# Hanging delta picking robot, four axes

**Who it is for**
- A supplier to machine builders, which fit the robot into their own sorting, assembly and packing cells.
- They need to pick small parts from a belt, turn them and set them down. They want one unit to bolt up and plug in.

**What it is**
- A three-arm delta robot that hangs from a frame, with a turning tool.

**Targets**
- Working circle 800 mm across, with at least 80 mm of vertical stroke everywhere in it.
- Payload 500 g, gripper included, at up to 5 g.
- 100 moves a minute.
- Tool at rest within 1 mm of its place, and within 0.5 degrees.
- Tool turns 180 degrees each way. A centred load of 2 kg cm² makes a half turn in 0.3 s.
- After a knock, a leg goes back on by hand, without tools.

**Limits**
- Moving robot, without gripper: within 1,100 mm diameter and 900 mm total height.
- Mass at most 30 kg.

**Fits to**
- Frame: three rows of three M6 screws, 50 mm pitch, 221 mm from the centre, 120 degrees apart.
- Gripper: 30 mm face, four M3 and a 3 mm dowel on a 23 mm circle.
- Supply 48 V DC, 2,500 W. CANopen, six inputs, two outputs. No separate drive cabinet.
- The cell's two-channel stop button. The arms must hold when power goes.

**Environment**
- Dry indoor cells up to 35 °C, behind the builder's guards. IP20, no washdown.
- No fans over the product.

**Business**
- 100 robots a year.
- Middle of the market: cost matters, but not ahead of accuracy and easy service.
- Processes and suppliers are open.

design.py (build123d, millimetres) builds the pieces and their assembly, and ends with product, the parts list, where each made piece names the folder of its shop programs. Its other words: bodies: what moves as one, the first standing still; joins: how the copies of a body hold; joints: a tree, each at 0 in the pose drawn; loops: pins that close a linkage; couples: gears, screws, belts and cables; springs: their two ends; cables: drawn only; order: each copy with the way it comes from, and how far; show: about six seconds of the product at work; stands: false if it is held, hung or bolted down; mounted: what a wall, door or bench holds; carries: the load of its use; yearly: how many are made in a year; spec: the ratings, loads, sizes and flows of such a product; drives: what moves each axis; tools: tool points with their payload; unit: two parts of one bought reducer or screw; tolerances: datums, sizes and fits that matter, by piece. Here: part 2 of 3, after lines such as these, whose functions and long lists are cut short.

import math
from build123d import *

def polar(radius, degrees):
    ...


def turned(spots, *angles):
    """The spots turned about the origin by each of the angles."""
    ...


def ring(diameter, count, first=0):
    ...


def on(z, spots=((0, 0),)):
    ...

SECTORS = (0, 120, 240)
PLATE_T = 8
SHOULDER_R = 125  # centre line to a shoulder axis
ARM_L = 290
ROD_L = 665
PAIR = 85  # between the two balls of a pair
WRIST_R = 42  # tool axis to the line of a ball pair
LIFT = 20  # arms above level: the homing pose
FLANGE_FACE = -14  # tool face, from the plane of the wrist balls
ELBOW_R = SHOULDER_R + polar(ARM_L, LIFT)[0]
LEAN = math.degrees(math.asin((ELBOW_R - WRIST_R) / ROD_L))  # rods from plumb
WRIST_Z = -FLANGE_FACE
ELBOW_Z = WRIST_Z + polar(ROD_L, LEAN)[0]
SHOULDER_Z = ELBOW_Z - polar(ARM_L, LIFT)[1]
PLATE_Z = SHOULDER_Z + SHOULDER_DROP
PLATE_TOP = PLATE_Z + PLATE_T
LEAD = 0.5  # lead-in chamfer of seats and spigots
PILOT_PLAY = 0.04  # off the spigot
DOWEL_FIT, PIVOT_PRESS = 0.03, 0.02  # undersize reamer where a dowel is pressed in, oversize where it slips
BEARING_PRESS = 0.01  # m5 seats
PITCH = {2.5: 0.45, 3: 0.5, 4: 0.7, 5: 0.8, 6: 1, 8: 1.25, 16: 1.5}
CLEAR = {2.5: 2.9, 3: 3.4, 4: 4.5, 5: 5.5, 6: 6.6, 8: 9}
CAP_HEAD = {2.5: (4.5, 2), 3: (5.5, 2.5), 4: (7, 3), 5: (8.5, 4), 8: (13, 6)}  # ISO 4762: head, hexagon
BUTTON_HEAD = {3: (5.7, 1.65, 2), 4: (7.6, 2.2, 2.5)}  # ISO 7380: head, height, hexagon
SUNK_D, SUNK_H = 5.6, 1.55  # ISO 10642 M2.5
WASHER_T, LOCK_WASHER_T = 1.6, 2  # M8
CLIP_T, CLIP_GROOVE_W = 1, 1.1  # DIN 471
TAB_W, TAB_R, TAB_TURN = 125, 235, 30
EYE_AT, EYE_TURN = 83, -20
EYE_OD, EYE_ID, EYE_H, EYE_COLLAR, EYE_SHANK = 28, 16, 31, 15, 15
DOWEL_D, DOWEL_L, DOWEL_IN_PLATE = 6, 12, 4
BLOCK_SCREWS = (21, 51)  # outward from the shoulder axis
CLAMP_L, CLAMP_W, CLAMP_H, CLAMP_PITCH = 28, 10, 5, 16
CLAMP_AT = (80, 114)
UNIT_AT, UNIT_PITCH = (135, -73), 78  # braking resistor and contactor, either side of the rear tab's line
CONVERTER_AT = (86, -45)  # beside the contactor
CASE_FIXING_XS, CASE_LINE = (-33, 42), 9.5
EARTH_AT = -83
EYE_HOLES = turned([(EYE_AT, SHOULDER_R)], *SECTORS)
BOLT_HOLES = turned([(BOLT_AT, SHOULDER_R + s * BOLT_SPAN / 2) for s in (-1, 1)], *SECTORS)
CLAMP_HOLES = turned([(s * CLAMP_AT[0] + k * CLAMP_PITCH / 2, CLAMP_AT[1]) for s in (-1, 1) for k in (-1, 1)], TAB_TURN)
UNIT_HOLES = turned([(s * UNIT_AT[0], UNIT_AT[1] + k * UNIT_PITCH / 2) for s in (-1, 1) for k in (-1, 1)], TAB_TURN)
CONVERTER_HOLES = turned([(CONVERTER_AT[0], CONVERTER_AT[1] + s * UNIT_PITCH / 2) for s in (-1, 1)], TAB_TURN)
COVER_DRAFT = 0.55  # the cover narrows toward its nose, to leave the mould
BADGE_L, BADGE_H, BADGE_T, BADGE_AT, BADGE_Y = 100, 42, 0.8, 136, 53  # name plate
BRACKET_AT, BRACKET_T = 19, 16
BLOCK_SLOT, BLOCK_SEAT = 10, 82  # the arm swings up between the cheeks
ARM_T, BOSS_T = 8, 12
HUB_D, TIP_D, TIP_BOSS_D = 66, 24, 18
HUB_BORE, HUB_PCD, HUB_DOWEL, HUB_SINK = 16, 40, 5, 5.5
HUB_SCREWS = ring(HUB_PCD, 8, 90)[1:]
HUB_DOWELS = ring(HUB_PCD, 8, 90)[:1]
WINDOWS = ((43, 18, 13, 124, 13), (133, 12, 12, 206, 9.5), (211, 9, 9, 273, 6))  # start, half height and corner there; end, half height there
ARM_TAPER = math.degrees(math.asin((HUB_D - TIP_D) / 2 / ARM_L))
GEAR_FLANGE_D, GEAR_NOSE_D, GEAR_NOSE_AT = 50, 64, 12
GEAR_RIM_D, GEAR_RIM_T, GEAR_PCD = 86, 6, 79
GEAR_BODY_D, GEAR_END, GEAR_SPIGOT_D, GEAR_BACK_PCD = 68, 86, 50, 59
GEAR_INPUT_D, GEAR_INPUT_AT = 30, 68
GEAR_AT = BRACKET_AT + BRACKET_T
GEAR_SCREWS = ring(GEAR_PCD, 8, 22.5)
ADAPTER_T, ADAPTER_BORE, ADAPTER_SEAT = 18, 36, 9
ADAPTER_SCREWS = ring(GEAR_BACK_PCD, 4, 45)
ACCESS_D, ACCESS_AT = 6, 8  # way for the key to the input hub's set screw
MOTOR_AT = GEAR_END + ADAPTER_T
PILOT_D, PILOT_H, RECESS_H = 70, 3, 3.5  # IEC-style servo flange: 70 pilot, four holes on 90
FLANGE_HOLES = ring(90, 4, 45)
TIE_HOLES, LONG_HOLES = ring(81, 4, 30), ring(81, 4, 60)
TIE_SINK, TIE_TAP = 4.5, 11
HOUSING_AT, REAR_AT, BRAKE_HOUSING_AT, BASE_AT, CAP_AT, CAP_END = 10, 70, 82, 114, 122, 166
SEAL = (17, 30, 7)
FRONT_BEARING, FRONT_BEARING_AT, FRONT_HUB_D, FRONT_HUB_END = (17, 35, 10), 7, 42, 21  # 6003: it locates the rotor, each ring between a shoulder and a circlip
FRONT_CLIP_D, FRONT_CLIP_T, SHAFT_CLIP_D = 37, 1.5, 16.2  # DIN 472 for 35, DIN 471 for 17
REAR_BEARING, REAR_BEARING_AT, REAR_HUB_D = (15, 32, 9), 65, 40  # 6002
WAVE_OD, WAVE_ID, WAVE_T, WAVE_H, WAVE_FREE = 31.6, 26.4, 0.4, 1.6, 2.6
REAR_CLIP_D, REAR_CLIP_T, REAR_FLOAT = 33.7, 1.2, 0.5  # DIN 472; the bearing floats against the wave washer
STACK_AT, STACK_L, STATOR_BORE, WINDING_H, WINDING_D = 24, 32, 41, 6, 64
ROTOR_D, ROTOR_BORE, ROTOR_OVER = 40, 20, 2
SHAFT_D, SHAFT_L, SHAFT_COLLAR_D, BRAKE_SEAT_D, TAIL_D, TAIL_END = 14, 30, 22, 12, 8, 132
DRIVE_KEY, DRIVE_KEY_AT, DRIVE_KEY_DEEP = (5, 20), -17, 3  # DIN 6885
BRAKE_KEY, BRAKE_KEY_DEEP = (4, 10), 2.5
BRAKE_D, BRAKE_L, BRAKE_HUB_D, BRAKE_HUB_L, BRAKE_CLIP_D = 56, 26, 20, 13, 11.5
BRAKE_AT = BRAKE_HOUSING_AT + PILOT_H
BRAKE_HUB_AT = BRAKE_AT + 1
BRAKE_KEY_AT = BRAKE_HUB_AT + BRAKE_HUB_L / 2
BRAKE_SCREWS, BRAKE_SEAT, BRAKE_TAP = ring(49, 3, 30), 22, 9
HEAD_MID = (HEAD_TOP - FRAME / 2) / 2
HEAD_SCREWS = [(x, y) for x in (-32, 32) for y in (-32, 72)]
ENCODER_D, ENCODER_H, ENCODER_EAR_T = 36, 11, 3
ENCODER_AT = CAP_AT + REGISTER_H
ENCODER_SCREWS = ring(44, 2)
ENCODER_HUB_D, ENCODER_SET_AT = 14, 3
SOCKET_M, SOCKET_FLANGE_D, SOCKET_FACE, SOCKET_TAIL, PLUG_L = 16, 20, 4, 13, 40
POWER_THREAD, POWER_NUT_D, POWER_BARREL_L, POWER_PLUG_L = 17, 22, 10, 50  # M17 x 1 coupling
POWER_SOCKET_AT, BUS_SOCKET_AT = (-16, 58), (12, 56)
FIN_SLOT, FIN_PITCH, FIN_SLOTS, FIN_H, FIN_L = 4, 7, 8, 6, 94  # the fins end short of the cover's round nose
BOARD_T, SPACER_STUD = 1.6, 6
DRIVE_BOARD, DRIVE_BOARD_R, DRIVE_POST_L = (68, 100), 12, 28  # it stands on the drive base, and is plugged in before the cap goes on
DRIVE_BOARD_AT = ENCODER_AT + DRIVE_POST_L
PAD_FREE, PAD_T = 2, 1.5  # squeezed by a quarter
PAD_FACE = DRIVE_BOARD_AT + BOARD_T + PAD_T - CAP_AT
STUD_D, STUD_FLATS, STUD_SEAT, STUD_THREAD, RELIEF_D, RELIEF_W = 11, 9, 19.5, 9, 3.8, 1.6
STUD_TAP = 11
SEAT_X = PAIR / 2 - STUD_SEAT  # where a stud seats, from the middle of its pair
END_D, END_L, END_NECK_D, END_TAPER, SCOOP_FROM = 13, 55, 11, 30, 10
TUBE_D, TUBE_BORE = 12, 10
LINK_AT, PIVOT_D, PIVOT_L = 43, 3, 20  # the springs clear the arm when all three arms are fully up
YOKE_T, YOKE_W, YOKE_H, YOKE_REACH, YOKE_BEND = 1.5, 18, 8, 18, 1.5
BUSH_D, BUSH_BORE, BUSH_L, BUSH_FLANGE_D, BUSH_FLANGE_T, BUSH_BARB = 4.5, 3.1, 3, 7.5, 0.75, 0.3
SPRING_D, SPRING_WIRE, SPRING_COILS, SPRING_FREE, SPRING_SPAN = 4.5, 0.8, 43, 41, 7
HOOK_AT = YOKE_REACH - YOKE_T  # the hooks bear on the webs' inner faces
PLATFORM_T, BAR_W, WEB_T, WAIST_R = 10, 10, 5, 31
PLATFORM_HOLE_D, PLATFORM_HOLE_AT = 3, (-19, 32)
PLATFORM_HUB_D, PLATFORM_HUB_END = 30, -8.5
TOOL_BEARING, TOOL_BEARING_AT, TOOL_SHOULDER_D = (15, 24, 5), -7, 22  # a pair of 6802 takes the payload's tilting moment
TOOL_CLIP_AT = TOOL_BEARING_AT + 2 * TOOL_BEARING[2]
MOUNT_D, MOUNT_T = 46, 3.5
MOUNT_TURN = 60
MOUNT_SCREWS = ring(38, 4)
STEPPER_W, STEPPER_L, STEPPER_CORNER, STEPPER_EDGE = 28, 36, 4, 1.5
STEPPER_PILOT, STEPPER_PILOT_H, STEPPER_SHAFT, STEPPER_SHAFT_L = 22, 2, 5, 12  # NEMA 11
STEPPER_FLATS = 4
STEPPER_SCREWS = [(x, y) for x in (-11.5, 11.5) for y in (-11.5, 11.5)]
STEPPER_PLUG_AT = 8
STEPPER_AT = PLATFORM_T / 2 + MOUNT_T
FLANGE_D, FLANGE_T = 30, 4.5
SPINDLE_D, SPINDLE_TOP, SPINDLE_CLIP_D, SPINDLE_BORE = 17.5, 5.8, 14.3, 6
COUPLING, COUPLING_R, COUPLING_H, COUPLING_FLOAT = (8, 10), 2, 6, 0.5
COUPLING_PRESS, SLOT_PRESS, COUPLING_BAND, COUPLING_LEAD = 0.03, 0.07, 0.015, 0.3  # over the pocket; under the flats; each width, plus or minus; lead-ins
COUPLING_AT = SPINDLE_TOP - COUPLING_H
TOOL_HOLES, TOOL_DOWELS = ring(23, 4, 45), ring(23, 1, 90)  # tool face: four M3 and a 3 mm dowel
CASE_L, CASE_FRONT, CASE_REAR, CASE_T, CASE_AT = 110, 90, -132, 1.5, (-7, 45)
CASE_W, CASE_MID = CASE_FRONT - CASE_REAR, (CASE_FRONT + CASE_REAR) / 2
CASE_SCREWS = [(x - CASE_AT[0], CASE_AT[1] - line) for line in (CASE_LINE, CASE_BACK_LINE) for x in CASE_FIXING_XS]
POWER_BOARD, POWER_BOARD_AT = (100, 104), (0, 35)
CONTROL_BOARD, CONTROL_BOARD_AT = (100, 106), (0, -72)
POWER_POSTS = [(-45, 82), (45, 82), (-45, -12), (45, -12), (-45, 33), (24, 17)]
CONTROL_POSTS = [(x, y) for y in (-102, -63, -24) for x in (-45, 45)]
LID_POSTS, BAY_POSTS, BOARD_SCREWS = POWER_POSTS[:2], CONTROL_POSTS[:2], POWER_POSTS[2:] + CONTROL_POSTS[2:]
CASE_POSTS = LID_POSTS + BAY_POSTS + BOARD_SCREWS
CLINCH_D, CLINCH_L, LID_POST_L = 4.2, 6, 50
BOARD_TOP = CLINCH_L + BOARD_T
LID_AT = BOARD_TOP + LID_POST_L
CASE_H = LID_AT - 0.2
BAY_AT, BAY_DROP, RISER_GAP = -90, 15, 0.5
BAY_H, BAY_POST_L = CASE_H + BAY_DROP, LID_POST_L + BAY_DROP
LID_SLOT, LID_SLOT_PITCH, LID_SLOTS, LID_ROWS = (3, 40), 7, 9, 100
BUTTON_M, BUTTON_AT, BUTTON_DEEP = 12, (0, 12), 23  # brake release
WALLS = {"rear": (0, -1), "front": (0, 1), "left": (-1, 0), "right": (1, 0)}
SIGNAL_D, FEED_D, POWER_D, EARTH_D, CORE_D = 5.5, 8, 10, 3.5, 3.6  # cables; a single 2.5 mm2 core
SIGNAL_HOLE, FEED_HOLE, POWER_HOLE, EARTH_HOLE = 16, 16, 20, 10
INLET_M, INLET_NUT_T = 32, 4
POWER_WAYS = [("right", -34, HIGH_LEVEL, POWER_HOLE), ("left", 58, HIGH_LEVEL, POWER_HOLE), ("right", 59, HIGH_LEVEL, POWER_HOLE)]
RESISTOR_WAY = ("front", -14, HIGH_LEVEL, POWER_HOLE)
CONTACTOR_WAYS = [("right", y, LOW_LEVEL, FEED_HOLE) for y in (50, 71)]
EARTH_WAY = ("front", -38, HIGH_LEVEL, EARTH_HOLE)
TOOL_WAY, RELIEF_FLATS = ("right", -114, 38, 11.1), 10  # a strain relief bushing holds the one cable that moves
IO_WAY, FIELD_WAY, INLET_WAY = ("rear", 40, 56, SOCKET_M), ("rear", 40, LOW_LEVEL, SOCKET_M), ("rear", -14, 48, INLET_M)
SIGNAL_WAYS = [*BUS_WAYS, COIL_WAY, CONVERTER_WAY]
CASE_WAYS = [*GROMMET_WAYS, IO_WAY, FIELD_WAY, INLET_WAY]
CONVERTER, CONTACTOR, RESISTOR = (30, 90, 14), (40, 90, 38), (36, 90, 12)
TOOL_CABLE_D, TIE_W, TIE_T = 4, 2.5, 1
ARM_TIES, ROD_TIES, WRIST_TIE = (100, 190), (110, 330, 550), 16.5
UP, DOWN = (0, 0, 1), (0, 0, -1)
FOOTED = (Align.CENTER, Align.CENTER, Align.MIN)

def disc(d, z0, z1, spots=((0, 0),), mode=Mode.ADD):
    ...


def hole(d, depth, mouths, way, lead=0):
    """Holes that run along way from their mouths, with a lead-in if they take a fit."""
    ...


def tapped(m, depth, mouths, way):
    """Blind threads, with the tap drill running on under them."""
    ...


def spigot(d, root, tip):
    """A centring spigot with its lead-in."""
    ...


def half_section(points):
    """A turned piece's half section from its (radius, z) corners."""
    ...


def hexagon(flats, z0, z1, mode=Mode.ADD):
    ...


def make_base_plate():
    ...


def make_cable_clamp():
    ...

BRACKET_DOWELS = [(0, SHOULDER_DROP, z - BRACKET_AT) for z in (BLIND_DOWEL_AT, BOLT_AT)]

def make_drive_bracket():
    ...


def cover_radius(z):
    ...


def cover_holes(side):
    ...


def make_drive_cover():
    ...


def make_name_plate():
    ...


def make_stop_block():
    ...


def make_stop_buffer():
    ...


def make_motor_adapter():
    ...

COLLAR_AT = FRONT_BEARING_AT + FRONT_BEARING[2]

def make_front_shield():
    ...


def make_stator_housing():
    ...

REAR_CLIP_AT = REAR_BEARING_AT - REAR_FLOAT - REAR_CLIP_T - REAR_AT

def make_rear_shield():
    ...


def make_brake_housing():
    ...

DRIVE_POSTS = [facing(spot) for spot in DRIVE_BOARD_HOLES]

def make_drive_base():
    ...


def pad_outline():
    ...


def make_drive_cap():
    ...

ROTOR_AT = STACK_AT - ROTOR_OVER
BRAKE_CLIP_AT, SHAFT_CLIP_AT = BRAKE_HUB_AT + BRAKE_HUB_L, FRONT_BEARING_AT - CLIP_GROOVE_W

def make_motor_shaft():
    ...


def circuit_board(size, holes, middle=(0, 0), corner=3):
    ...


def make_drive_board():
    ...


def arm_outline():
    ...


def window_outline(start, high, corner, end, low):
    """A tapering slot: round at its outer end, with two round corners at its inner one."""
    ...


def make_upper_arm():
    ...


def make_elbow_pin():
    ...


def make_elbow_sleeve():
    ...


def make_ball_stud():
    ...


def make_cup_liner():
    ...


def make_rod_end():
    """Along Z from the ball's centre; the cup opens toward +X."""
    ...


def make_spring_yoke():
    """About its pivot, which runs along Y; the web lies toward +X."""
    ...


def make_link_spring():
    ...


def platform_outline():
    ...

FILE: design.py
def platform_relief():
    """What is milled out underneath, between the three bars and the hub."""
    with BuildSketch() as relief:
        RegularPolygon(WRIST_R - BAR_W / 2, 3, major_radius=False, rotation=30)
        Circle(PLATFORM_HUB_D / 2, mode=Mode.SUBTRACT)
    return relief.sketch


def platform_stud_holes(angle):
    """Mouths and ways of the two stud threads in the bar at that angle."""
    return [(on(0, turned([(s * SEAT_X, WRIST_R)], angle)), (*polar(-s, angle), 0)) for s in (-1, 1)]


PLATFORM_SCREWS = turned(MOUNT_SCREWS, MOUNT_TURN)


def make_platform():
    top = PLATFORM_T / 2
    with BuildPart() as platform:
        extrude(platform_outline(), top, both=True)
        extrude(Pos(0, 0, -top) * platform_relief(), PLATFORM_T - WEB_T, mode=Mode.SUBTRACT)
        disc(PLATFORM_HUB_D, PLATFORM_HUB_END, 0)
        hole(TOOL_SHOULDER_D, top - PLATFORM_HUB_END, on(top), DOWN)
        hole(TOOL_BEARING[1], top - TOOL_BEARING_AT, on(top), DOWN, LEAD)
        hole(2.5, WEB_T, on(top, PLATFORM_SCREWS), DOWN)
        hole(PLATFORM_HOLE_D, WEB_T, on(top, [PLATFORM_HOLE_AT]), DOWN)
        for a in SECTORS:
            for mouths, way in platform_stud_holes(a):
                tapped(5, STUD_TAP, mouths, way)
    return platform.part


MOUNT_SPIGOT_H = PLATFORM_T / 2 - TOOL_CLIP_AT


def make_motor_mount():
    with BuildPart() as mount:
        disc(MOUNT_D, 0, MOUNT_T)
        chamfer(mount.edges().filter_by(GeomType.CIRCLE).sort_by(Axis.Z)[-1], LEAD)
        spigot(TOOL_BEARING[1] - PILOT_PLAY, 0, -MOUNT_SPIGOT_H)  # centres the motor and holds the bearings down
        hole(STEPPER_PILOT, MOUNT_T + MOUNT_SPIGOT_H, on(MOUNT_T), DOWN, LEAD)
        hole(CLEAR[2.5], MOUNT_T, on(MOUNT_T, MOUNT_SCREWS), DOWN, (SUNK_D - CLEAR[2.5]) / 2)
        hole(CLEAR[2.5], MOUNT_T, on(0, STEPPER_SCREWS), UP, (SUNK_D - CLEAR[2.5]) / 2)
    return mount.part


def flange_profile():
    r, back = (TOOL_BEARING[0] + BEARING_PRESS) / 2, FLANGE_FACE + FLANGE_T
    return [(FLANGE_D / 2 - LEAD, FLANGE_FACE), (FLANGE_D / 2, FLANGE_FACE + LEAD), (FLANGE_D / 2, back), (SPINDLE_D / 2, back), (SPINDLE_D / 2, TOOL_BEARING_AT), (r, TOOL_BEARING_AT), (r, SPINDLE_TOP - LEAD), (r - LEAD, SPINDLE_TOP)]


COUPLING_W, COUPLING_SLOT_W = COUPLING[1] + COUPLING_PRESS, STEPPER_FLATS - SLOT_PRESS


def coupling_outline(travel=0.0):
    """The coupling block, or with travel its pocket in the spindle."""
    with BuildSketch() as outline:
        RectangleRounded(COUPLING[0] + 2 * travel, COUPLING[1] if travel else COUPLING_W, COUPLING_R)
    return outline.sketch


def coupling_slot():
    with BuildSketch() as slot:
        RectangleRounded(COUPLING_SLOT_W, STEPPER_SHAFT + 3 * COUPLING_FLOAT, 1.2)
    return slot.sketch


def make_coupling_block():
    with BuildPart() as block:
        extrude(coupling_outline(), COUPLING_H)
        extrude(coupling_slot(), COUPLING_H, mode=Mode.SUBTRACT)
        chamfer(block.faces().filter_by(Axis.Z).edges(), COUPLING_LEAD)
    return block.part


def make_tool_flange():
    with BuildPart() as flange:
        revolve(half_section([(0, FLANGE_FACE), *flange_profile(), (0, SPINDLE_TOP)]), Axis.Z)
        disc(FLANGE_D, TOOL_CLIP_AT, TOOL_CLIP_AT + CLIP_GROOVE_W, mode=Mode.SUBTRACT)
        disc(SPINDLE_CLIP_D, TOOL_CLIP_AT, TOOL_CLIP_AT + CLIP_GROOVE_W)
        hole(SPINDLE_BORE, SPINDLE_TOP - FLANGE_FACE, on(SPINDLE_TOP), DOWN)
        extrude(Pos(0, 0, COUPLING_AT) * coupling_outline(COUPLING_FLOAT), COUPLING_H, mode=Mode.SUBTRACT)
        hole(3, FLANGE_T, on(FLANGE_FACE, TOOL_HOLES + TOOL_DOWELS), UP)
    return flange.part


# ================================================================ controller
def wall_mouth(way):
    """Where a hole of the case meets the outside of its wall, and the wall's outward direction."""
    wall, along, depth, _ = way
    x, y = WALLS[wall]
    return Vector(x * CASE_L / 2 if x else along, CASE_MID + y * CASE_W / 2 if y else along, depth), Vector(x, y, 0)


CASE_BEND = 2 * CASE_T  # outside radius
CASE_RELIEF = CASE_BEND + 1  # the walls stop short of the corners


def relief_outline():
    with BuildSketch() as outline:
        Circle(TOOL_WAY[3] / 2)
        Rectangle(TOOL_WAY[3], RELIEF_FLATS, mode=Mode.INTERSECT)
    return outline.sketch


RELIEF_PLANE = Plane(wall_mouth(TOOL_WAY)[0], x_dir=(0, 1, 0), z_dir=wall_mouth(TOOL_WAY)[1])


def shallow_part():
    """What the walls lack ahead of the bay, seen along X."""
    with BuildSketch() as outline:
        with Locations((BAY_AT, CASE_H)):
            Rectangle(CASE_W, 2 * BAY_DROP, align=(Align.MIN, Align.MIN))
        with Locations((BAY_AT, BAY_H)):
            Rectangle(2 * CASE_BEND, CASE_BEND, align=(Align.CENTER, Align.MAX))
        with Locations((BAY_AT - CASE_BEND, BAY_H - CASE_BEND)):
            Circle(CASE_BEND, mode=Mode.SUBTRACT)  # the corner clears the lid's bend
    return outline.sketch


def make_controller_case():
    with BuildPart() as case:
        for plane, span, width in ((Plane.XZ, CASE_L, CASE_W), (Plane.YZ, CASE_W, CASE_L)):
            with BuildSketch(Plane((0, CASE_MID, 0), plane.x_dir, plane.z_dir)):
                with Locations((0, BAY_H)):
                    RectangleRounded(span, 2 * BAY_H, CASE_BEND)
                    RectangleRounded(span - 2 * CASE_T, 2 * (BAY_H - CASE_T), CASE_BEND - CASE_T, mode=Mode.SUBTRACT)
                    Rectangle(span, BAY_H, align=(Align.CENTER, Align.MIN), mode=Mode.SUBTRACT)
            extrude(amount=width / 2 - CASE_RELIEF, both=True)
        extrude(Plane.YZ * shallow_part(), CASE_L, both=True, mode=Mode.SUBTRACT)
        hole(CLEAR[3], CASE_T, on(0, CASE_SCREWS), UP)
        hole(CLINCH_D, CASE_T, on(0, CASE_POSTS), UP)
        for way in CASE_WAYS:
            mouth, out = wall_mouth(way)
            hole(way[3], CASE_T, [mouth], -out)
        extrude(RELIEF_PLANE * relief_outline(), -CASE_T, mode=Mode.SUBTRACT)
    return case.part


RISER_AT = BAY_AT + RISER_GAP


def lid_outline(longer=0.0):
    """The lid seen from below, or with its bay end so much longer its flat blank."""
    with BuildSketch() as outline:
        with Locations((0, CASE_MID - longer / 2)):
            RectangleRounded(CASE_L, CASE_W + longer, CASE_BEND)
        with Locations(*LID_POSTS, *[(x, y - longer) for x, y in BAY_POSTS]):
            Circle(CLEAR[3] / 2, mode=Mode.SUBTRACT)
        with Locations(BUTTON_AT):
            Circle(BUTTON_M / 2 + 0.15, mode=Mode.SUBTRACT)
        with GridLocations(LID_SLOT_PITCH, LID_ROWS, LID_SLOTS, 2):
            SlotOverall(LID_SLOT[1], LID_SLOT[0], rotation=90, mode=Mode.SUBTRACT)
    return outline.sketch


def make_controller_lid():
    outside = [(RISER_AT, 0), (RISER_AT + CASE_T, BAY_DROP + CASE_T)]
    inside = [(RISER_AT + CASE_T, CASE_T), (RISER_AT, BAY_DROP)]
    with BuildPart() as lid:
        with BuildSketch(Plane.YZ) as step:
            Polygon(outside[0], (CASE_FRONT, 0), (CASE_FRONT, CASE_T), inside[0], outside[1], (CASE_REAR, BAY_DROP + CASE_T), (CASE_REAR, BAY_DROP), inside[1], align=None)
            for corners, radius in ((outside, CASE_BEND), (inside, CASE_BEND - CASE_T)):
                fillet([step.vertices().sort_by_distance(corner)[0] for corner in corners], radius)
        extrude(amount=CASE_L / 2, both=True)
        extrude(lid_outline(), 2 * BAY_DROP, mode=Mode.INTERSECT)
    return lid.part


def make_controller_board():
    return circuit_board(CONTROL_BOARD, CONTROL_POSTS, CONTROL_BOARD_AT)


def make_power_board():
    return circuit_board(POWER_BOARD, POWER_POSTS, POWER_BOARD_AT)


# ================================================================ bought units
def make_reducer_housing():
    with BuildPart() as housing:
        spigot(GEAR_NOSE_D - 0.02, GEAR_AT, GEAR_NOSE_AT)
        disc(GEAR_RIM_D, GEAR_AT, GEAR_AT + GEAR_RIM_T)
        disc(GEAR_BODY_D, GEAR_AT, GEAR_END)
        spigot(GEAR_SPIGOT_D - PILOT_PLAY, GEAR_END, GEAR_END + PILOT_H)
        hole(GEAR_FLANGE_D + 0.1, GEAR_INPUT_AT - GEAR_NOSE_AT, on(GEAR_NOSE_AT), UP)
        hole(GEAR_INPUT_D + 0.1, GEAR_END, on(GEAR_NOSE_AT), UP)
        hole(CLEAR[4], GEAR_RIM_T, on(GEAR_AT, GEAR_SCREWS), UP)
        hole(4, 10, on(GEAR_END, ADAPTER_SCREWS), DOWN)
    return housing.part


def make_reducer_output():
    face = BOSS_T / 2
    with BuildPart() as output:
        disc(GEAR_FLANGE_D, face, GEAR_INPUT_AT - 0.1)
        spigot(HUB_BORE - 0.02, face, face - 4)
        hole(5, 12, on(face, HUB_SCREWS), UP)
        hole(HUB_DOWEL + DOWEL_FIT, 7, on(face, HUB_DOWELS), UP)
    return output.part


INPUT_SCREW = (0, -GEAR_INPUT_D / 2, GEAR_END + ACCESS_AT)


def make_reducer_input():
    end = MOTOR_AT - PILOT_H - 2
    with BuildPart() as hub:
        disc(GEAR_INPUT_D, GEAR_INPUT_AT + 0.1, end)
        hole(SHAFT_D, SHAFT_L - 3, on(end), DOWN, LEAD)
        with Locations((0, SHAFT_D / 2, end - SHAFT_L + 3)):
            Box(DRIVE_KEY[0], 4.6, SHAFT_L, align=FOOTED, mode=Mode.SUBTRACT)
        hole(5, GEAR_INPUT_D / 2, [INPUT_SCREW], (0, 1, 0))
    return hub.part


def make_stator_stack():
    with BuildPart() as stack:
        disc(PILOT_D, 0, STACK_L)
        hole(STATOR_BORE, STACK_L, on(0), UP)
        with PolarLocations(STATOR_BORE / 2, 12):
            Box(3, 1.6, STACK_L, align=FOOTED, mode=Mode.SUBTRACT)  # slot mouths
    return stack.part


def make_stator_windings():
    with BuildPart() as windings:
        for z in (-WINDING_H, STACK_L):
            disc(WINDING_D, z, z + WINDING_H)
        hole(STATOR_BORE + 4, STACK_L + 2 * WINDING_H, on(-WINDING_H), UP)
        with Locations((0, 0, -WINDING_H), (0, 0, STACK_L + WINDING_H)):
            with PolarLocations(WINDING_D / 2, 12):
                Box(WINDING_D - STATOR_BORE, 1.2, 1.5 * WINDING_H, mode=Mode.SUBTRACT)  # between the coils
    return windings.part


def make_magnet_rotor():
    length = STACK_L + 2 * ROTOR_OVER
    with BuildPart() as rotor:
        disc(ROTOR_D, 0, length)
        hole(ROTOR_BORE, length, on(0), UP)
        with PolarLocations(ROTOR_D / 2, 10):
            Box(6, 0.8, length, align=FOOTED, mode=Mode.SUBTRACT)  # between the magnets
    return rotor.part


def make_brake_body():
    with BuildPart() as body:
        disc(BRAKE_D, 0, BRAKE_L)
        hole(BRAKE_HUB_D + 1, BRAKE_L, on(0), UP)
        disc(BRAKE_D - 13, 2.9, 7.1, mode=Mode.SUBTRACT)  # room of the friction disc, between flange and armature
        hole(CLEAR[3], BRAKE_L, on(0, BRAKE_SCREWS), UP)
        hole(6, BRAKE_L, on(BRAKE_SEAT, BRAKE_SCREWS), UP)
    return body.part


def make_brake_rotor():
    start = BRAKE_HUB_AT - BRAKE_AT
    with BuildPart() as rotor:
        disc(BRAKE_HUB_D, start, start + BRAKE_HUB_L)
        disc(BRAKE_D - 14, 3, 7)
        hole(BRAKE_SEAT_D, BRAKE_L, on(0), UP)
        with Locations((0, BRAKE_SEAT_D / 2, 0)):
            Box(BRAKE_KEY[0], 3.6, BRAKE_L, align=FOOTED, mode=Mode.SUBTRACT)
    return rotor.part


ENCODER_SET_SCREW = (0, -ENCODER_HUB_D / 2, ENCODER_SET_AT)


def make_encoder_reader():
    with BuildPart() as reader:
        with BuildSketch():
            SlotCenterToCenter(2 * ENCODER_SCREWS[0][0], 8)
        extrude(amount=ENCODER_EAR_T)
        disc(ENCODER_D, 0, ENCODER_H)
        hole(ENCODER_HUB_D + 1, ENCODER_H - 1.5, on(0), UP)
        hole(3.2, ENCODER_D, [ENCODER_SET_SCREW], (0, -1, 0))  # way for the key
        disc(ENCODER_D - 6, 5, 7, mode=Mode.SUBTRACT)
        hole(CLEAR[3], ENCODER_EAR_T, on(0, ENCODER_SCREWS), UP)
    return reader.part


def make_encoder_disc():
    with BuildPart() as code_disc:
        disc(ENCODER_HUB_D, 1, 8)
        disc(ENCODER_D - 8, 5.5, 6.5)
        hole(TAIL_D, ENCODER_H, on(0), UP)
        hole(3, ENCODER_HUB_D / 2, [ENCODER_SET_SCREW], (0, 1, 0))
    return code_disc.part


def make_gap_pad():
    with BuildPart() as pad:
        extrude(pad_outline(), PAD_FREE)
    return pad.part


def make_stepper_body():
    with BuildPart() as body:
        with BuildSketch() as square:
            Rectangle(STEPPER_W, STEPPER_W)
            chamfer(square.vertices(), STEPPER_CORNER)
        extrude(amount=STEPPER_L)
        chamfer(body.edges().group_by(Axis.Z)[-1], STEPPER_EDGE)
        with BuildSketch():
            RectangleRounded(STEPPER_W, STEPPER_W, 2)  # front flange
        extrude(amount=4)
        disc(STEPPER_PILOT - 0.03, -STEPPER_PILOT_H, 0)
        hole(STEPPER_SHAFT + 0.05, STEPPER_L - 10, on(-STEPPER_PILOT_H), UP)
        hole(2.5, 3.5, on(0, STEPPER_SCREWS), UP)
        with Locations((STEPPER_W / 2, 0, STEPPER_PLUG_AT)):
            Box(4, 10, 6)  # socket of the drive
    return body.part


def make_stepper_shaft():
    with BuildPart() as shaft:
        disc(STEPPER_SHAFT - 0.02, -STEPPER_SHAFT_L, STEPPER_L - 12.1)
        with Locations(*[(s * (STEPPER_FLATS + STEPPER_SHAFT) / 2, 0, -STEPPER_SHAFT_L) for s in (-1, 1)]):
            Box(STEPPER_SHAFT, STEPPER_SHAFT, STEPPER_SHAFT_L - STEPPER_PILOT_H, align=FOOTED, mode=Mode.SUBTRACT)  # flats
    return shaft.part


def make_flat_unit(size):
    """Braking resistor or contactor: its base, with two M4 threads, lies on z = 0."""
    with BuildPart() as unit:
        with BuildSketch():
            RectangleRounded(size[0], size[1], 3)
        extrude(amount=size[2])
        chamfer(unit.edges().group_by(Axis.Z)[-1], 1)
        hole(4, 9, on(0, ring(UNIT_PITCH, 2, 90)), UP)
    return unit.part


def make_converter():
    width, length, height = CONVERTER
    with BuildPart() as converter:
        with BuildSketch():
            RectangleRounded(length, width, 3)
        extrude(amount=CASE_T)
        with BuildSketch():
            RectangleRounded(UNIT_PITCH - 10, width, 3)
        extrude(amount=height)
        hole(CLEAR[3], CASE_T, on(0, ring(UNIT_PITCH, 2)), UP)
    return converter.part


def make_release_button():
    with BuildPart() as button:
        disc(BUTTON_M + 2, 0, 1.5)
        chamfer(button.edges().filter_by(GeomType.CIRCLE).sort_by(Axis.Z)[-1], 0.8)
        disc(9, 0, 1.8)
        disc(BUTTON_M, -12, 0)
        disc(BUTTON_M - 2, 5 - BUTTON_DEEP, 0)
        with Locations(*on(-BUTTON_DEEP, ring(5, 2))):
            Box(0.5, 2.2, 5, align=FOOTED)  # tabs
    return button.part


def make_socket():
    with BuildPart() as socket:
        disc(SOCKET_FLANGE_D, 0, SOCKET_FACE)
        disc(SOCKET_M, -SOCKET_TAIL, 0)
        hole(12, 9, on(SOCKET_FACE), DOWN)  # M12 coupling thread
    return socket.part


def make_power_socket():
    with BuildPart() as socket:
        disc(POWER_NUT_D, 0, SOCKET_FACE)
        disc(POWER_THREAD, SOCKET_FACE, SOCKET_FACE + POWER_BARREL_L)
        disc(SOCKET_M, -SOCKET_TAIL, 0)
        hole(14, POWER_BARREL_L, on(SOCKET_FACE), UP)
        disc(2, SOCKET_FACE, SOCKET_FACE + 8, ring(7, 4))
    return socket.part


def make_power_plug():
    nut = POWER_NUT_D / 2
    with BuildPart() as plug:
        revolve(half_section([(0, POWER_BARREL_L), (POWER_THREAD / 2, POWER_BARREL_L), (POWER_THREAD / 2, 1), (nut, 1), (nut, 18), (nut - 1, 18), (nut - 1, POWER_PLUG_L - 8), (nut - 4, POWER_PLUG_L), (0, POWER_PLUG_L)]), Axis.Z)
    return plug.part


def make_power_inlet():
    with BuildPart() as inlet:
        disc(42, 0, SOCKET_FACE)
        disc(40, SOCKET_FACE, 30)  # M40 coupling thread
        disc(INLET_M, -SOCKET_TAIL, 0)
        hole(35, 22, on(30), DOWN)
        disc(3.6, 8, 24, ring(20, 5, 90))
    return inlet.part


def make_plug():
    with BuildPart() as plug:
        revolve(half_section([(0, -8), (6, -8), (6, 0), (8, 0), (8, 12), (7.2, 12), (7.2, PLUG_L - 10), (5, PLUG_L), (0, PLUG_L)]), Axis.Z)
    return plug.part

def make_grommet(hole_d, bore):
    with BuildPart() as grommet:
        disc(hole_d + 4, 0, 2)
        fillet(grommet.edges().filter_by(GeomType.CIRCLE).sort_by(Axis.Z)[-1], 1)
        disc(hole_d, -CASE_T, 0)
        with Locations((0, 0, -CASE_T - 2)):
            Cone(hole_d / 2 - 0.5, hole_d / 2 + 0.7, 2, align=FOOTED)  # snaps in behind the wall
        hole(bore, CASE_T + 4, on(2), DOWN)
    return grommet.part


def make_strain_relief():
    hole_d, neck, tail = TOOL_WAY[3], CASE_T + 0.2, 7.2
    with BuildPart() as bushing:
        disc(hole_d - 0.2, -neck, 0)
        with Locations((0, 0, -tail)):
            Cone(hole_d / 2 - 0.9, hole_d / 2 + 0.5, tail - neck, align=FOOTED)  # snaps in behind the wall
        Box(2 * hole_d, RELIEF_FLATS - 0.2, 2 * tail, mode=Mode.INTERSECT)
        with BuildSketch():
            Circle(hole_d / 2 + 1.5)
            Rectangle(2 * hole_d, RELIEF_FLATS + 2.4, mode=Mode.INTERSECT)
        extrude(amount=4.8)
        hole(TOOL_CABLE_D, 12, on(-tail), UP)
        with Locations((0, 0, -tail)):
            Box(2 * hole_d, 0.3, tail, align=FOOTED, mode=Mode.SUBTRACT)  # between the halves
    return bushing.part


def make_eye_bolt():
    wire = (EYE_OD - EYE_ID) / 2
    with BuildPart() as eye:
        revolve(half_section([(0, -EYE_SHANK), (2.4, -EYE_SHANK), (3, 0.6 - EYE_SHANK), (3, 0), (EYE_COLLAR / 2, 0), (EYE_COLLAR / 2, 3.5), (2, wire + 1), (0, wire + 1)]), Axis.Z)
        with Locations((0, 0, EYE_H - EYE_OD / 2)):
            Torus((EYE_OD - wire) / 2, wire / 2, rotation=(90, 0, 0))
    return eye.part


def make_pivot_bush():
    neck, end = YOKE_T + 0.1, BUSH_FLANGE_T - BUSH_L
    with BuildPart() as bush:
        disc(BUSH_FLANGE_D, 0, BUSH_FLANGE_T)
        disc(BUSH_D, -neck, 0)
        with Locations((0, 0, end)):
            Cone(BUSH_D / 2 - 0.1, BUSH_D / 2 + BUSH_BARB, -neck - end, align=FOOTED)  # snaps in behind the yoke's leg
            Box(BUSH_FLANGE_D, 0.8, BUSH_L, align=(Align.MIN, Align.CENTER, Align.MIN), mode=Mode.SUBTRACT)
        hole(BUSH_BORE, BUSH_L, on(BUSH_FLANGE_T), DOWN)
    return bush.part


ROD_CABLE_AT, STUD_CABLE_AT, ARM_CABLE_AT = ((size + TOOL_CABLE_D) / 2 for size in (TUBE_D, STUD_D, ARM_T))


def make_round_tie(d):
    """Round a rod or a stud, with the cable on its +Y side."""
    cable_at = (d + TOOL_CABLE_D) / 2
    with BuildPart() as tie:
        with BuildSketch():
            for grow, mode in ((TIE_T, Mode.ADD), (0, Mode.SUBTRACT)):
                Circle(d / 2 + grow, mode=mode)
                with Locations((0, cable_at / 2)):
                    SlotCenterToCenter(cable_at, TOOL_CABLE_D + 2 * grow, rotation=90, mode=mode)
        extrude(amount=TIE_W / 2, both=True)
    return tie.part


def chord(x):
    """The arm's lower chord at x along it: its middle, and its depth."""
    window = next(w for w in WINDOWS if w[0] < x < w[3])
    inner = (window_outline(*window) & Pos(x, 0) * Rectangle(TIE_W + 1, HUB_D)).bounding_box().max.Y
    outer = (arm_outline() & Pos(x, 0) * Rectangle(TIE_W + 1, HUB_D)).bounding_box().max.Y
    return -(inner + outer) / 2, outer - inner


def make_arm_tie(depth):
    with BuildPart() as tie:
        with BuildSketch(Plane.YZ):
            with Locations((0, -TOOL_CABLE_D / 2)):
                RectangleRounded(depth + 0.5 + 2 * TIE_T, ARM_T + TOOL_CABLE_D + 2 * TIE_T, TIE_T)
                Rectangle(depth + 0.5, ARM_T + TOOL_CABLE_D, mode=Mode.SUBTRACT)
        extrude(amount=TIE_W / 2, both=True)
    return tie.part


# ================================================================ standard parts
def make_ring(bore, outside, height):
    with BuildPart() as part:
        disc(outside, 0, height)
        hole(bore, height, on(0), UP)
    return part.part


def make_bearing(bore, outside, width):
    """Inner and outer ring."""
    middle = bore + 0.32 * (outside - bore)
    return make_ring(bore, middle, width), make_ring(middle + 0.1, outside, width)


def shank(m, length):
    return [(0, -length), (0.38 * m, -length), (m / 2, 0.12 * m - length)]


def make_cap_screw(m, length):
    head, key = CAP_HEAD[m]
    with BuildPart() as screw:
        revolve(half_section([*shank(m, length), (m / 2, 0), (head / 2, 0), (head / 2, 0.9 * m), (head / 2 - 0.1 * m, m), (0, m)]), Axis.Z)
        hexagon(key, 0.45 * m, m, Mode.SUBTRACT)
    return screw.part


def make_button_screw(m, length):
    head, high, key = BUTTON_HEAD[m]
    with BuildPart() as screw:
        with BuildSketch(Plane.XZ):
            with BuildLine():
                Polyline((0.21 * head, high), (0, high), *shank(m, length), (m / 2, 0), (head / 2, 0), (head / 2, 0.15 * high))
                RadiusArc((0.21 * head, high), (head / 2, 0.15 * high), 0.6 * head)
            make_face()
        revolve(axis=Axis.Z)
        hexagon(key, 0.4 * high, high, Mode.SUBTRACT)
    return screw.part


def make_sunk_screw(length):
    with BuildPart() as screw:
        revolve(half_section([*shank(2.5, length), (1.25, -SUNK_H), (SUNK_D / 2, 0), (0, 0)]), Axis.Z)
        hexagon(1.5, -1.1, 0, Mode.SUBTRACT)
    return screw.part


def make_set_screw(m, length):
    with BuildPart() as screw:
        revolve(half_section([*shank(m, length), (m / 2, 0), (0, 0)]), Axis.Z)
        hexagon(m / 2, -0.7 * m, 0, Mode.SUBTRACT)
    return screw.part


def make_nut(m, flats, height):
    with BuildPart() as nut:
        hexagon(flats, 0, height)
        hole(m, height, on(0), UP)
    return nut.part


def make_standoff(length):
    with BuildPart() as standoff:
        hexagon(5.5, 0, length)
        disc(3, -SPACER_STUD, 0)
        hole(3, SPACER_STUD, on(length), DOWN)
    return standoff.part


def make_dowel(d, length):
    with BuildPart() as dowel:
        disc(d, 0, length)
        chamfer(dowel.edges().filter_by(GeomType.CIRCLE), 0.1 * d)
    return dowel.part


def make_key(width, length):
    with BuildPart() as key:
        with BuildSketch(Plane.ZX):
            SlotOverall(length, width)
        extrude(amount=width)
    return key.part


def make_circlip(groove, back, lug):
    with BuildPart() as clip:
        with BuildSketch():
            Circle(groove / 2 + lug)
            Rectangle(10, 2 * groove, align=(Align.CENTER, Align.MAX), mode=Mode.INTERSECT)
            with Locations((0, 0.2 * back)):
                Circle(groove / 2 + 0.8 * back)
            Circle(groove / 2, mode=Mode.SUBTRACT)
            Rectangle(3.3, 2 * groove, align=(Align.CENTER, Align.MAX), mode=Mode.SUBTRACT)
        extrude(amount=CLIP_T)
    return clip.part


def make_bore_circlip(groove, thickness):
    with BuildPart() as clip:
        with BuildSketch():
            Circle(groove / 2)
            with Locations((0, -0.6)):
                Circle(groove / 2 - 2.6, mode=Mode.SUBTRACT)
            Rectangle(8, groove, align=(Align.CENTER, Align.MAX), mode=Mode.SUBTRACT)
        extrude(amount=thickness)
    return clip.part


def make_wave_washer():
    wave = (WAVE_H + 0.3 - WAVE_T) / 2
    rims = [Edge.make_spline([(*polar(d / 2, a), wave + polar(wave, 3 * a)[0]) for a in range(0, 360, 10)], periodic=True) for d in (WAVE_ID, WAVE_OD)]
    with BuildPart() as washer:
        extrude(Face.make_surface_from_curves(*rims), WAVE_T, dir=UP)
    return washer.part


def make_shaft_seal():
    bore, outside, width = SEAL
    with BuildPart() as seal:
        revolve(half_section([(outside / 2, 0), (outside / 2, width), (outside / 2 - 1.5, width), (outside / 2 - 1.5, 1.5), (bore / 2 + 2.5, 1.5), (bore / 2 + 2.5, width - 1), (bore / 2, width - 1), (bore / 2, width - 2), (bore / 2 + 1, 0)]), Axis.Z)
    return seal.part


def make_ring_terminal():
    with BuildPart() as terminal:
        disc(6, 0, 0.8)
        with Locations((6, 0, 0)):
            Box(8, 3, 0.8, align=FOOTED)
        with Locations((11, 0, 2.2)):
            Cylinder(2.2, 8, rotation=(0, 90, 0))
        hole(3.2, 0.8, on(0), UP)
    return terminal.part


# ================================================================ places
FLIP = Rot(180, 0, 0)
BASE = Pos(0, 0, PLATE_Z)
AXES = [Rot(0, 0, a) * Pos(0, SHOULDER_R, SHOULDER_Z) * Plane.YZ.location for a in SECTORS]
SERVOS = [axis * Pos(0, 0, MOTOR_AT) for axis in AXES]
ARMS = [axis * Rot(0, 0, LIFT) for axis in AXES]
DRIVE_BOARDS = [servo * Pos(0, HEAD_MID, DRIVE_BOARD_AT + BOARD_T) * Rot(0, 180, 0) for servo in SERVOS]
PLATFORM = Pos(0, 0, WRIST_Z)
STEPPER = PLATFORM * Rot(0, 0, MOUNT_TURN)
TOOL_BEARINGS = [PLATFORM * Pos(0, 0, TOOL_BEARING_AT + k * TOOL_BEARING[2]) for k in range(2)]
UNDER_PLATE = BASE * Rot(0, 0, TAB_TURN)
CASE = UNDER_PLATE * Pos(*CASE_AT, 0) * FLIP
CONVERTER_PLACE = UNDER_PLATE * Pos(*CONVERTER_AT, 0) * FLIP * Rot(0, 0, 90)
EARTH_PLACE = UNDER_PLATE * Pos(EARTH_AT, CASE_LINE, 0) * FLIP * Rot(0, 0, 90)
RESISTOR_PLACE, CONTACTOR_PLACE = (UNDER_PLATE * Pos(s * UNIT_AT[0], UNIT_AT[1], 0) * FLIP for s in (-1, 1))
# A rod's frame: on its elbow ball, Z down the rod, X toward the other rod of the pair.
RODS = [Rot(0, 0, a) * Plane((s * PAIR / 2, ELBOW_R, ELBOW_Z), x_dir=(-s, 0, 0), z_dir=(0, *polar(1, 270 - LEAN))).location for a in SECTORS for s in (1, -1)]
UPPER_ENDS, LOWER_ENDS = RODS, [rod * Pos(0, 0, ROD_L) * FLIP for rod in RODS]
ENDS = UPPER_ENDS + LOWER_ENDS
CUPS = [end * Rot(0, 90, 0) for end in ENDS]
STUDS = [Plane(cup.position, z_dir=Plane(cup).z_dir, x_dir=Vector(UP).cross(Plane(cup).z_dir)).location for cup in CUPS]
YOKES = [end * Pos(0, 0, LINK_AT) for end in ENDS]
SPRINGS = [yoke * Pos(HOOK_AT, s * SPRING_SPAN / 2, 0) * Rot(0, 90, 0) for yoke in YOKES[::2] for s in (-1, 1)]
CABLE_ROD, CABLE_STUD = RODS[1], STUDS[7]
CHORDS = [(x, *chord(x)) for x in ARM_TIES]


def spread(frames, mouths, way=UP):
    """Places in each frame: one on each mouth, with +Z along way."""
    return [frame * Plane(mouth, z_dir=way).location for frame in frames for mouth in mouths]


def shifted(frames, z):
    return [frame * Pos(0, 0, z) for frame in frames]


def in_wall(ways, depth=0):
    return [CASE * Plane(mouth - out * depth, z_dir=out).location for mouth, out in map(wall_mouth, ways)]


def put(places, piece):
    return [place * piece for place in places]


if __name__ == "__main__":
    front_inner, front_outer = make_bearing(*FRONT_BEARING)
    rear_inner, rear_outer = make_bearing(*REAR_BEARING)
    tool_inner, tool_outer = make_bearing(*TOOL_BEARING)
    rod_end, yoke, stud, spring = make_rod_end(), make_spring_yoke(), make_ball_stud(), make_link_spring()
    socket = make_socket()
    assembly = Compound(children=[
        BASE * make_base_plate(),  # Base plate-1
        *put([Rot(0, 0, a) * Pos(EYE_AT, SHOULDER_R, PLATE_TOP) * Rot(0, 0, EYE_TURN) for a in SECTORS], make_eye_bolt()),  # Lifting eye
        *put(spread([BASE], on(0, EYE_HOLES), DOWN), make_nut(6, 10, 5.2)),  # Eye nut
        *put([UNDER_PLATE * Pos(s * CLAMP_AT[0], CLAMP_AT[1], PLATE_T) for s in (-1, 1)], make_cable_clamp()),  # Cable clamp
        *put(spread([BASE], on(PLATE_T + CLAMP_H, CLAMP_HOLES)), make_cap_screw(4, 12)),  # Clamp screw
        *put(shifted(AXES, BRACKET_AT), make_drive_bracket()),  # Drive bracket
        *put(spread(shifted(AXES, BRACKET_AT), [(x, y + DOWEL_IN_PLATE, z) for x, y, z in BRACKET_DOWELS], (0, -1, 0)), make_dowel(DOWEL_D, DOWEL_L)),  # Bracket dowel
        *put(spread([BASE], on(PLATE_T, BOLT_HOLES)), make_ring(8.4, 16, WASHER_T)),  # Bracket washer
        *put(spread([BASE], on(PLATE_T + WASHER_T, BOLT_HOLES)), make_ring(8.1, 12.7, LOCK_WASHER_T)),  # Lock washer
        *put(spread([BASE], on(PLATE_T + WASHER_T + LOCK_WASHER_T, BOLT_HOLES)), make_cap_screw(8, 25)),  # Bracket bolt
        *put(AXES, make_stop_block()),  # Stop block
        *put(spread(AXES, [(x, BLOCK_SEAT, 0) for x in BLOCK_SCREWS], (0, -1, 0)), make_cap_screw(5, 25)),  # Block screw
        *put(AXES, make_stop_buffer()),  # Stop buffer
        *put(AXES, make_drive_cover()),  # Drive cover
        *put([place for axis in AXES for s in (-1, 1) for place in spread([axis], cover_holes(s), (s, 0, 0))], make_button_screw(4, 10)),  # Cover screw
        *put([axis * Pos(cover_radius(BADGE_AT), BADGE_Y, BADGE_AT) * Rot(0, 90 - COVER_DRAFT, 0) for axis in AXES], make_name_plate()),  # Name plate
        *put(AXES, make_reducer_housing()),  # Reducer housing
        *put(ARMS, make_reducer_output()),  # Reducer output
        *put(AXES, make_reducer_input()),  # Reducer input
        *put(spread(AXES, [INPUT_SCREW], (0, -1, 0)), make_set_screw(5, 8)),  # Input set screw
        *put(spread(AXES, on(GEAR_AT + GEAR_RIM_T, GEAR_SCREWS)), make_cap_screw(4, 14)),  # Reducer screw
        *put(shifted(AXES, GEAR_END), make_motor_adapter()),  # Motor adapter
        *put(spread(AXES, on(GEAR_END + ADAPTER_SEAT, ADAPTER_SCREWS)), make_cap_screw(4, 16)),  # Adapter screw
        *put(SERVOS, make_front_shield()),  # Front shield
        *put(spread(SERVOS, on(HOUSING_AT, FLANGE_HOLES)), make_cap_screw(5, 20)),  # Motor screw
        *put(spread(SERVOS, on(TIE_SINK, TIE_HOLES), DOWN), make_cap_screw(4, 14)),  # Front shield screw
        *put(shifted(SERVOS, -PILOT_H), make_shaft_seal()),  # Shaft seal
        *put(shifted(SERVOS, HOUSING_AT), make_stator_housing()),  # Stator housing
        *put(shifted(SERVOS, STACK_AT), make_stator_stack()),  # Stator stack
        *put(shifted(SERVOS, STACK_AT), make_stator_windings()),  # Stator windings
        *put(shifted(SERVOS, ROTOR_AT), make_magnet_rotor()),  # Magnet rotor
        *put(SERVOS, make_motor_shaft()),  # Motor shaft
        *put([servo * Pos(0, SHAFT_D / 2 - DRIVE_KEY_DEEP, DRIVE_KEY_AT) for servo in SERVOS], make_key(*DRIVE_KEY)),  # Drive key
        *put([servo * Pos(0, BRAKE_SEAT_D / 2 - BRAKE_KEY_DEEP, BRAKE_KEY_AT) for servo in SERVOS], make_key(*BRAKE_KEY)),  # Brake key
        *put(shifted(SERVOS, FRONT_BEARING_AT), front_inner),  # Front bearing inner
        *put(shifted(SERVOS, FRONT_BEARING_AT), front_outer),  # Front bearing outer
        *put(shifted(SERVOS, COLLAR_AT), make_bore_circlip(FRONT_CLIP_D, FRONT_CLIP_T)),  # Front circlip
        *put(shifted(SERVOS, FRONT_BEARING_AT - CLIP_T), make_circlip(SHAFT_CLIP_D, 2.3, 3.8)),  # Shaft circlip
        *put(shifted(SERVOS, REAR_BEARING_AT), rear_inner),  # Rear bearing inner
        *put(shifted(SERVOS, REAR_BEARING_AT), rear_outer),  # Rear bearing outer
        *put(shifted(SERVOS, REAR_BEARING_AT + REAR_BEARING[2]), make_wave_washer()),  # Wave washer
        *put(shifted(SERVOS, REAR_AT + REAR_CLIP_AT), make_bore_circlip(REAR_CLIP_D, REAR_CLIP_T)),  # Bearing circlip
        *put(shifted(SERVOS, REAR_AT), make_rear_shield()),  # Rear shield
        *put(spread(SERVOS, on(BRAKE_HOUSING_AT - TIE_SINK, TIE_HOLES)), make_cap_screw(4, 16)),  # Rear shield screw
        *put(shifted(SERVOS, BRAKE_AT), make_brake_body()),  # Brake body
        *put(shifted(SERVOS, BRAKE_AT), make_brake_rotor()),  # Brake rotor
        *put(spread(SERVOS, on(BRAKE_AT + BRAKE_SEAT, BRAKE_SCREWS)), make_cap_screw(3, 30)),  # Brake screw
        *put(shifted(SERVOS, BRAKE_CLIP_AT), make_circlip(BRAKE_CLIP_D, 1.8, 3.3)),  # Brake circlip
        *put(shifted(SERVOS, BRAKE_HOUSING_AT), make_brake_housing()),  # Brake housing
        *put(shifted(SERVOS, BASE_AT), make_drive_base()),  # Drive base
        *put(spread(SERVOS, on(CAP_AT - TIE_SINK, LONG_HOLES)), make_cap_screw(4, 45)),  # Drive base screw
        *put(shifted(SERVOS, ENCODER_AT), make_encoder_reader()),  # Encoder reader
        *put(shifted(SERVOS, ENCODER_AT), make_encoder_disc()),  # Encoder disc
        *put(spread(shifted(SERVOS, ENCODER_AT), [ENCODER_SET_SCREW], (0, -1, 0)), make_set_screw(3, 3)),  # Encoder set screw
        *put(spread(SERVOS, on(ENCODER_AT + ENCODER_EAR_T, ENCODER_SCREWS)), make_cap_screw(3, 10)),  # Encoder screw
        *put(spread(SERVOS, on(BASE_AT, [POWER_SOCKET_AT]), DOWN), make_power_socket()),  # Power socket
        *put(spread(SERVOS, on(BASE_AT, [BUS_SOCKET_AT]), DOWN), socket),  # Bus socket
        *put(spread(SERVOS, on(BASE_AT - SOCKET_FACE, [POWER_SOCKET_AT]), DOWN), make_power_plug()),  # Power plug
        *put(spread(SERVOS, on(BASE_AT - SOCKET_FACE, [BUS_SOCKET_AT]), DOWN), make_plug()),  # Bus plug
        *put(shifted(SERVOS, CAP_AT), make_drive_cap()),  # Drive cap
        *put(shifted(SERVOS, CAP_AT + PAD_FACE - PAD_FREE), make_gap_pad()),  # Gap pad
        *put(spread(SERVOS, on(ENCODER_AT, DRIVE_POSTS)), make_standoff(DRIVE_POST_L)),  # Drive standoff
        *put(DRIVE_BOARDS, make_drive_board()),  # Drive board
        *put(spread(SERVOS, on(DRIVE_BOARD_AT + BOARD_T, DRIVE_POSTS)), make_cap_screw(3, 6)),  # Drive board screw
        *put(spread(SERVOS, on(CAP_END - FIN_H, HEAD_SCREWS)), make_cap_screw(4, 45)),  # Drive cap screw
        *put(ARMS, make_upper_arm()),  # Upper arm
        *put(spread(ARMS, on(0, HUB_DOWELS)), make_dowel(HUB_DOWEL, 12)),  # Hub dowel
        *put(spread(ARMS, on(HUB_SINK - BOSS_T / 2, HUB_SCREWS), DOWN), make_cap_screw(5, 16)),  # Hub screw
        *put([arm * Pos(ARM_L, 0, 0) for arm in ARMS], make_elbow_pin()),  # Elbow pin
        *put([arm * Pos(ARM_L, 0, BOSS_T / 2) for arm in ARMS], make_elbow_sleeve()),  # Elbow sleeve
        *put(STUDS[:6], stud),  # Elbow stud
        *put(STUDS[6:], stud),  # Wrist stud
        *put(shifted(RODS, END_L), make_ring(TUBE_BORE, TUBE_D, ROD_L - 2 * END_L)),  # Rod tube
        *put(UPPER_ENDS, rod_end),  # Upper rod end
        *put(LOWER_ENDS, rod_end),  # Lower rod end
        *put(CUPS, make_cup_liner()),  # Cup liner
        *put(spread(YOKES, [(0, -PIVOT_L / 2, 0)], (0, 1, 0)), make_dowel(PIVOT_D, PIVOT_L)),  # Pivot pin
        *put(YOKES[:6], yoke),  # Upper yoke
        *put(YOKES[6:], yoke),  # Lower yoke
        *put([place for frame in YOKES for s in (-1, 1) for place in spread([frame], [(0, s * YOKE_W / 2, 0)], (0, s, 0))], make_pivot_bush()),  # Pivot bush
        *put(SPRINGS[:6], spring),  # Upper spring
        *put(SPRINGS[6:], spring),  # Lower spring
        PLATFORM * make_platform(),  # Platform-1
        *put(TOOL_BEARINGS, tool_inner),  # Tool bearing inner
        *put(TOOL_BEARINGS, tool_outer),  # Tool bearing outer
        STEPPER * make_tool_flange(),  # Tool flange-1
        STEPPER * Pos(0, 0, TOOL_CLIP_AT) * make_circlip(SPINDLE_CLIP_D, 2.2, 3.6),  # Tool circlip-1
        STEPPER * Pos(0, 0, COUPLING_AT) * make_coupling_block(),  # Coupling block-1
        STEPPER * Pos(0, 0, PLATFORM_T / 2) * make_motor_mount(),  # Motor mount-1
        *put(spread([STEPPER], on(STEPPER_AT, MOUNT_SCREWS)), make_sunk_screw(8)),  # Mount screw
        *put(spread([STEPPER], on(PLATFORM_T / 2, STEPPER_SCREWS), DOWN), make_sunk_screw(6)),  # Stepper screw
        STEPPER * Pos(0, 0, STEPPER_AT) * make_stepper_body(),  # Stepper body-1
        STEPPER * Pos(0, 0, STEPPER_AT) * make_stepper_shaft(),  # Stepper shaft-1
        CONVERTER_PLACE * make_converter(),  # Converter-1
        *put(spread([BASE], on(-CASE_T, CONVERTER_HOLES), DOWN), make_button_screw(3, 6)),  # Converter screw
        RESISTOR_PLACE * make_flat_unit(RESISTOR),  # Braking resistor-1
        CONTACTOR_PLACE * make_flat_unit(CONTACTOR),  # Contactor-1
        *put(spread([BASE], on(PLATE_T, UNIT_HOLES)), make_button_screw(4, 16)),  # Unit screw
        CASE * make_controller_case(),  # Controller case-1
        *put(spread([CASE], on(CASE_T, CASE_SCREWS)), make_button_screw(3, 6)),  # Case screw
        *put(spread([CASE], on(0, CASE_POSTS)), make_ring(3, CLINCH_D, CLINCH_L)),  # Clinch standoff
        CASE * Pos(0, 0, CLINCH_L) * make_controller_board(),  # Controller board-1
        CASE * Pos(0, 0, CLINCH_L) * make_power_board(),  # Power board-1
        *put(spread([CASE], on(BOARD_TOP, BOARD_SCREWS)), make_button_screw(3, 6)),  # Board screw
        *put(spread([CASE], on(BOARD_TOP, LID_POSTS)), make_standoff(LID_POST_L)),  # Lid standoff
        *put(spread([CASE], on(BOARD_TOP, BAY_POSTS)), make_standoff(BAY_POST_L)),  # Bay standoff
        CASE * Pos(0, 0, LID_AT) * make_controller_lid(),  # Controller lid-1
        *put(spread([CASE], on(LID_AT + CASE_T, LID_POSTS) + on(LID_AT + BAY_DROP + CASE_T, BAY_POSTS)), make_button_screw(3, 6)),  # Lid screw
        CASE * Pos(*BUTTON_AT, LID_AT + CASE_T) * make_release_button(),  # Release button-1
        CASE * Pos(*BUTTON_AT, LID_AT - 3) * make_nut(BUTTON_M, 14, 3),  # Button nut-1
        *put(in_wall(SIGNAL_WAYS), make_grommet(SIGNAL_HOLE, SIGNAL_D)),  # Signal grommet
        *put(in_wall([*POWER_WAYS, RESISTOR_WAY]), make_grommet(POWER_HOLE, POWER_D)),  # Power grommet
        *put(in_wall(CONTACTOR_WAYS), make_grommet(FEED_HOLE, FEED_D)),  # Feed grommet
        *put(in_wall([EARTH_WAY]), make_grommet(EARTH_HOLE, EARTH_D)),  # Earth grommet
        CASE * RELIEF_PLANE.location * make_strain_relief(),  # Strain relief-1
        *put(in_wall([IO_WAY, FIELD_WAY]), socket),  # Signal socket
        *put(in_wall([IO_WAY, FIELD_WAY], CASE_T + 3), make_nut(SOCKET_M, 19, 3)),  # Socket nut
        *put(in_wall([INLET_WAY]), make_power_inlet()),  # Power inlet
        *put(in_wall([INLET_WAY], CASE_T + INLET_NUT_T), make_nut(INLET_M, 36, INLET_NUT_T)),  # Inlet nut
        EARTH_PLACE * make_ring_terminal(),  # Earth terminal-1
        EARTH_PLACE * Pos(0, 0, 0.8) * make_button_screw(3, 8),  # Earth screw-1
        *[ARMS[0] * Pos(x, y, 0) * Rot(0, 0, ARM_TAPER) * make_arm_tie(depth) for x, y, depth in CHORDS[:1]],  # Inner arm tie
        *[ARMS[0] * Pos(x, y, 0) * Rot(0, 0, ARM_TAPER) * make_arm_tie(depth) for x, y, depth in CHORDS[1:]],  # Outer arm tie
        *put([CABLE_ROD * Pos(0, 0, z) for z in ROD_TIES], make_round_tie(TUBE_D)),  # Rod tie
        CABLE_STUD * Pos(0, 0, WRIST_TIE) * make_round_tie(STUD_D),  # Wrist tie-1
    ])


# ================================================================ product
def point(frame, *xyz):
    return [round(v, 3) for v in (frame * Pos(*xyz)).position]


def heading(frame, *xyz):
    return [round(v, 6) for v in ((frame * Pos(*xyz)).position - frame.position).normalized()]


def copies(name, count, k=0):
    """The names of the k-th set of count copies."""
    return [f"{name}-{k * count + i + 1}" for i in range(count)]


def each(k, *names):
    return [f"{name}-{k + 1}" for name in names]


def made(name, material, finish, folder=None, **more):
    return {name: {"folder": folder or name.lower().replace(" ", "_"), "material": material, "finish": finish, **more}}


def unit(bought, material, finish, grams, **more):
    return {"bought": bought, "material": material, "finish": finish, "grams": grams, **more}


def threads(m, depth, mouths, way, male=False, pitch=None):
    return [{"male": male, "d": m, "pitch": pitch or PITCH[m], "from": list(p), "to": [a + depth * b for a, b in zip(p, way)]} for p in mouths]


def standoff(length, grams):
    return unit(f"brass board spacer M3 x {length}, male and female", "brass", "brass", grams, threads=threads(3, SPACER_STUD, on(0), DOWN, True) + threads(3, SPACER_STUD, on(length), DOWN))


def connector(name, grams=20):
    return unit(name, "brass, nickel plated", "nickel", grams, threads=threads(SOCKET_M, SOCKET_TAIL, on(0), DOWN, True) + threads(12, 9, on(SOCKET_FACE), DOWN, pitch=1))


def grommet(hole_d, bore, grams):
    return unit(f"push-in rubber grommet with a tapered back, {hole_d} mm hole, bore {bore}, 1.5 mm panel", "rubber", "black rubber", grams)


AL6061, AL6063, AL7075, AL5052 = "aluminium 6061-T6", "aluminium 6063-T6", "aluminium 7075-T6", "aluminium 5052-H32"
WHITE, GREY = "#f4f4f4 paint", "#454545 paint"
DARK, BLACK, SATIN = "#454545 anodised", "#161616 anodised", "#b4b4b4 anodised"
REDUCER = "planetary reducer 64, flange output, two stages, 20:1, 50 N m rated, 110 N m peak, 5 arcmin"
MOTOR = "frameless servo motor 70 x 32, bore 20, 48 V, 630 W, 2 N m at 3000 rpm, 15 A, 40 A peak, class F, thermistor in the winding"
BRAKE = "spring-applied brake 2 N m, 24 V 7 W, bore 12, 56 x 26"
ENCODER = "absolute encoder kit 36, bore 8, 17 bit multi-turn, 5 V, RS-485"
STEPPER_NAME = "closed-loop stepper motor NEMA 11, 28 x 36, shaft with two flats 4 h8, built-in CANopen drive, 24 V 1 A, 0.07 N m"
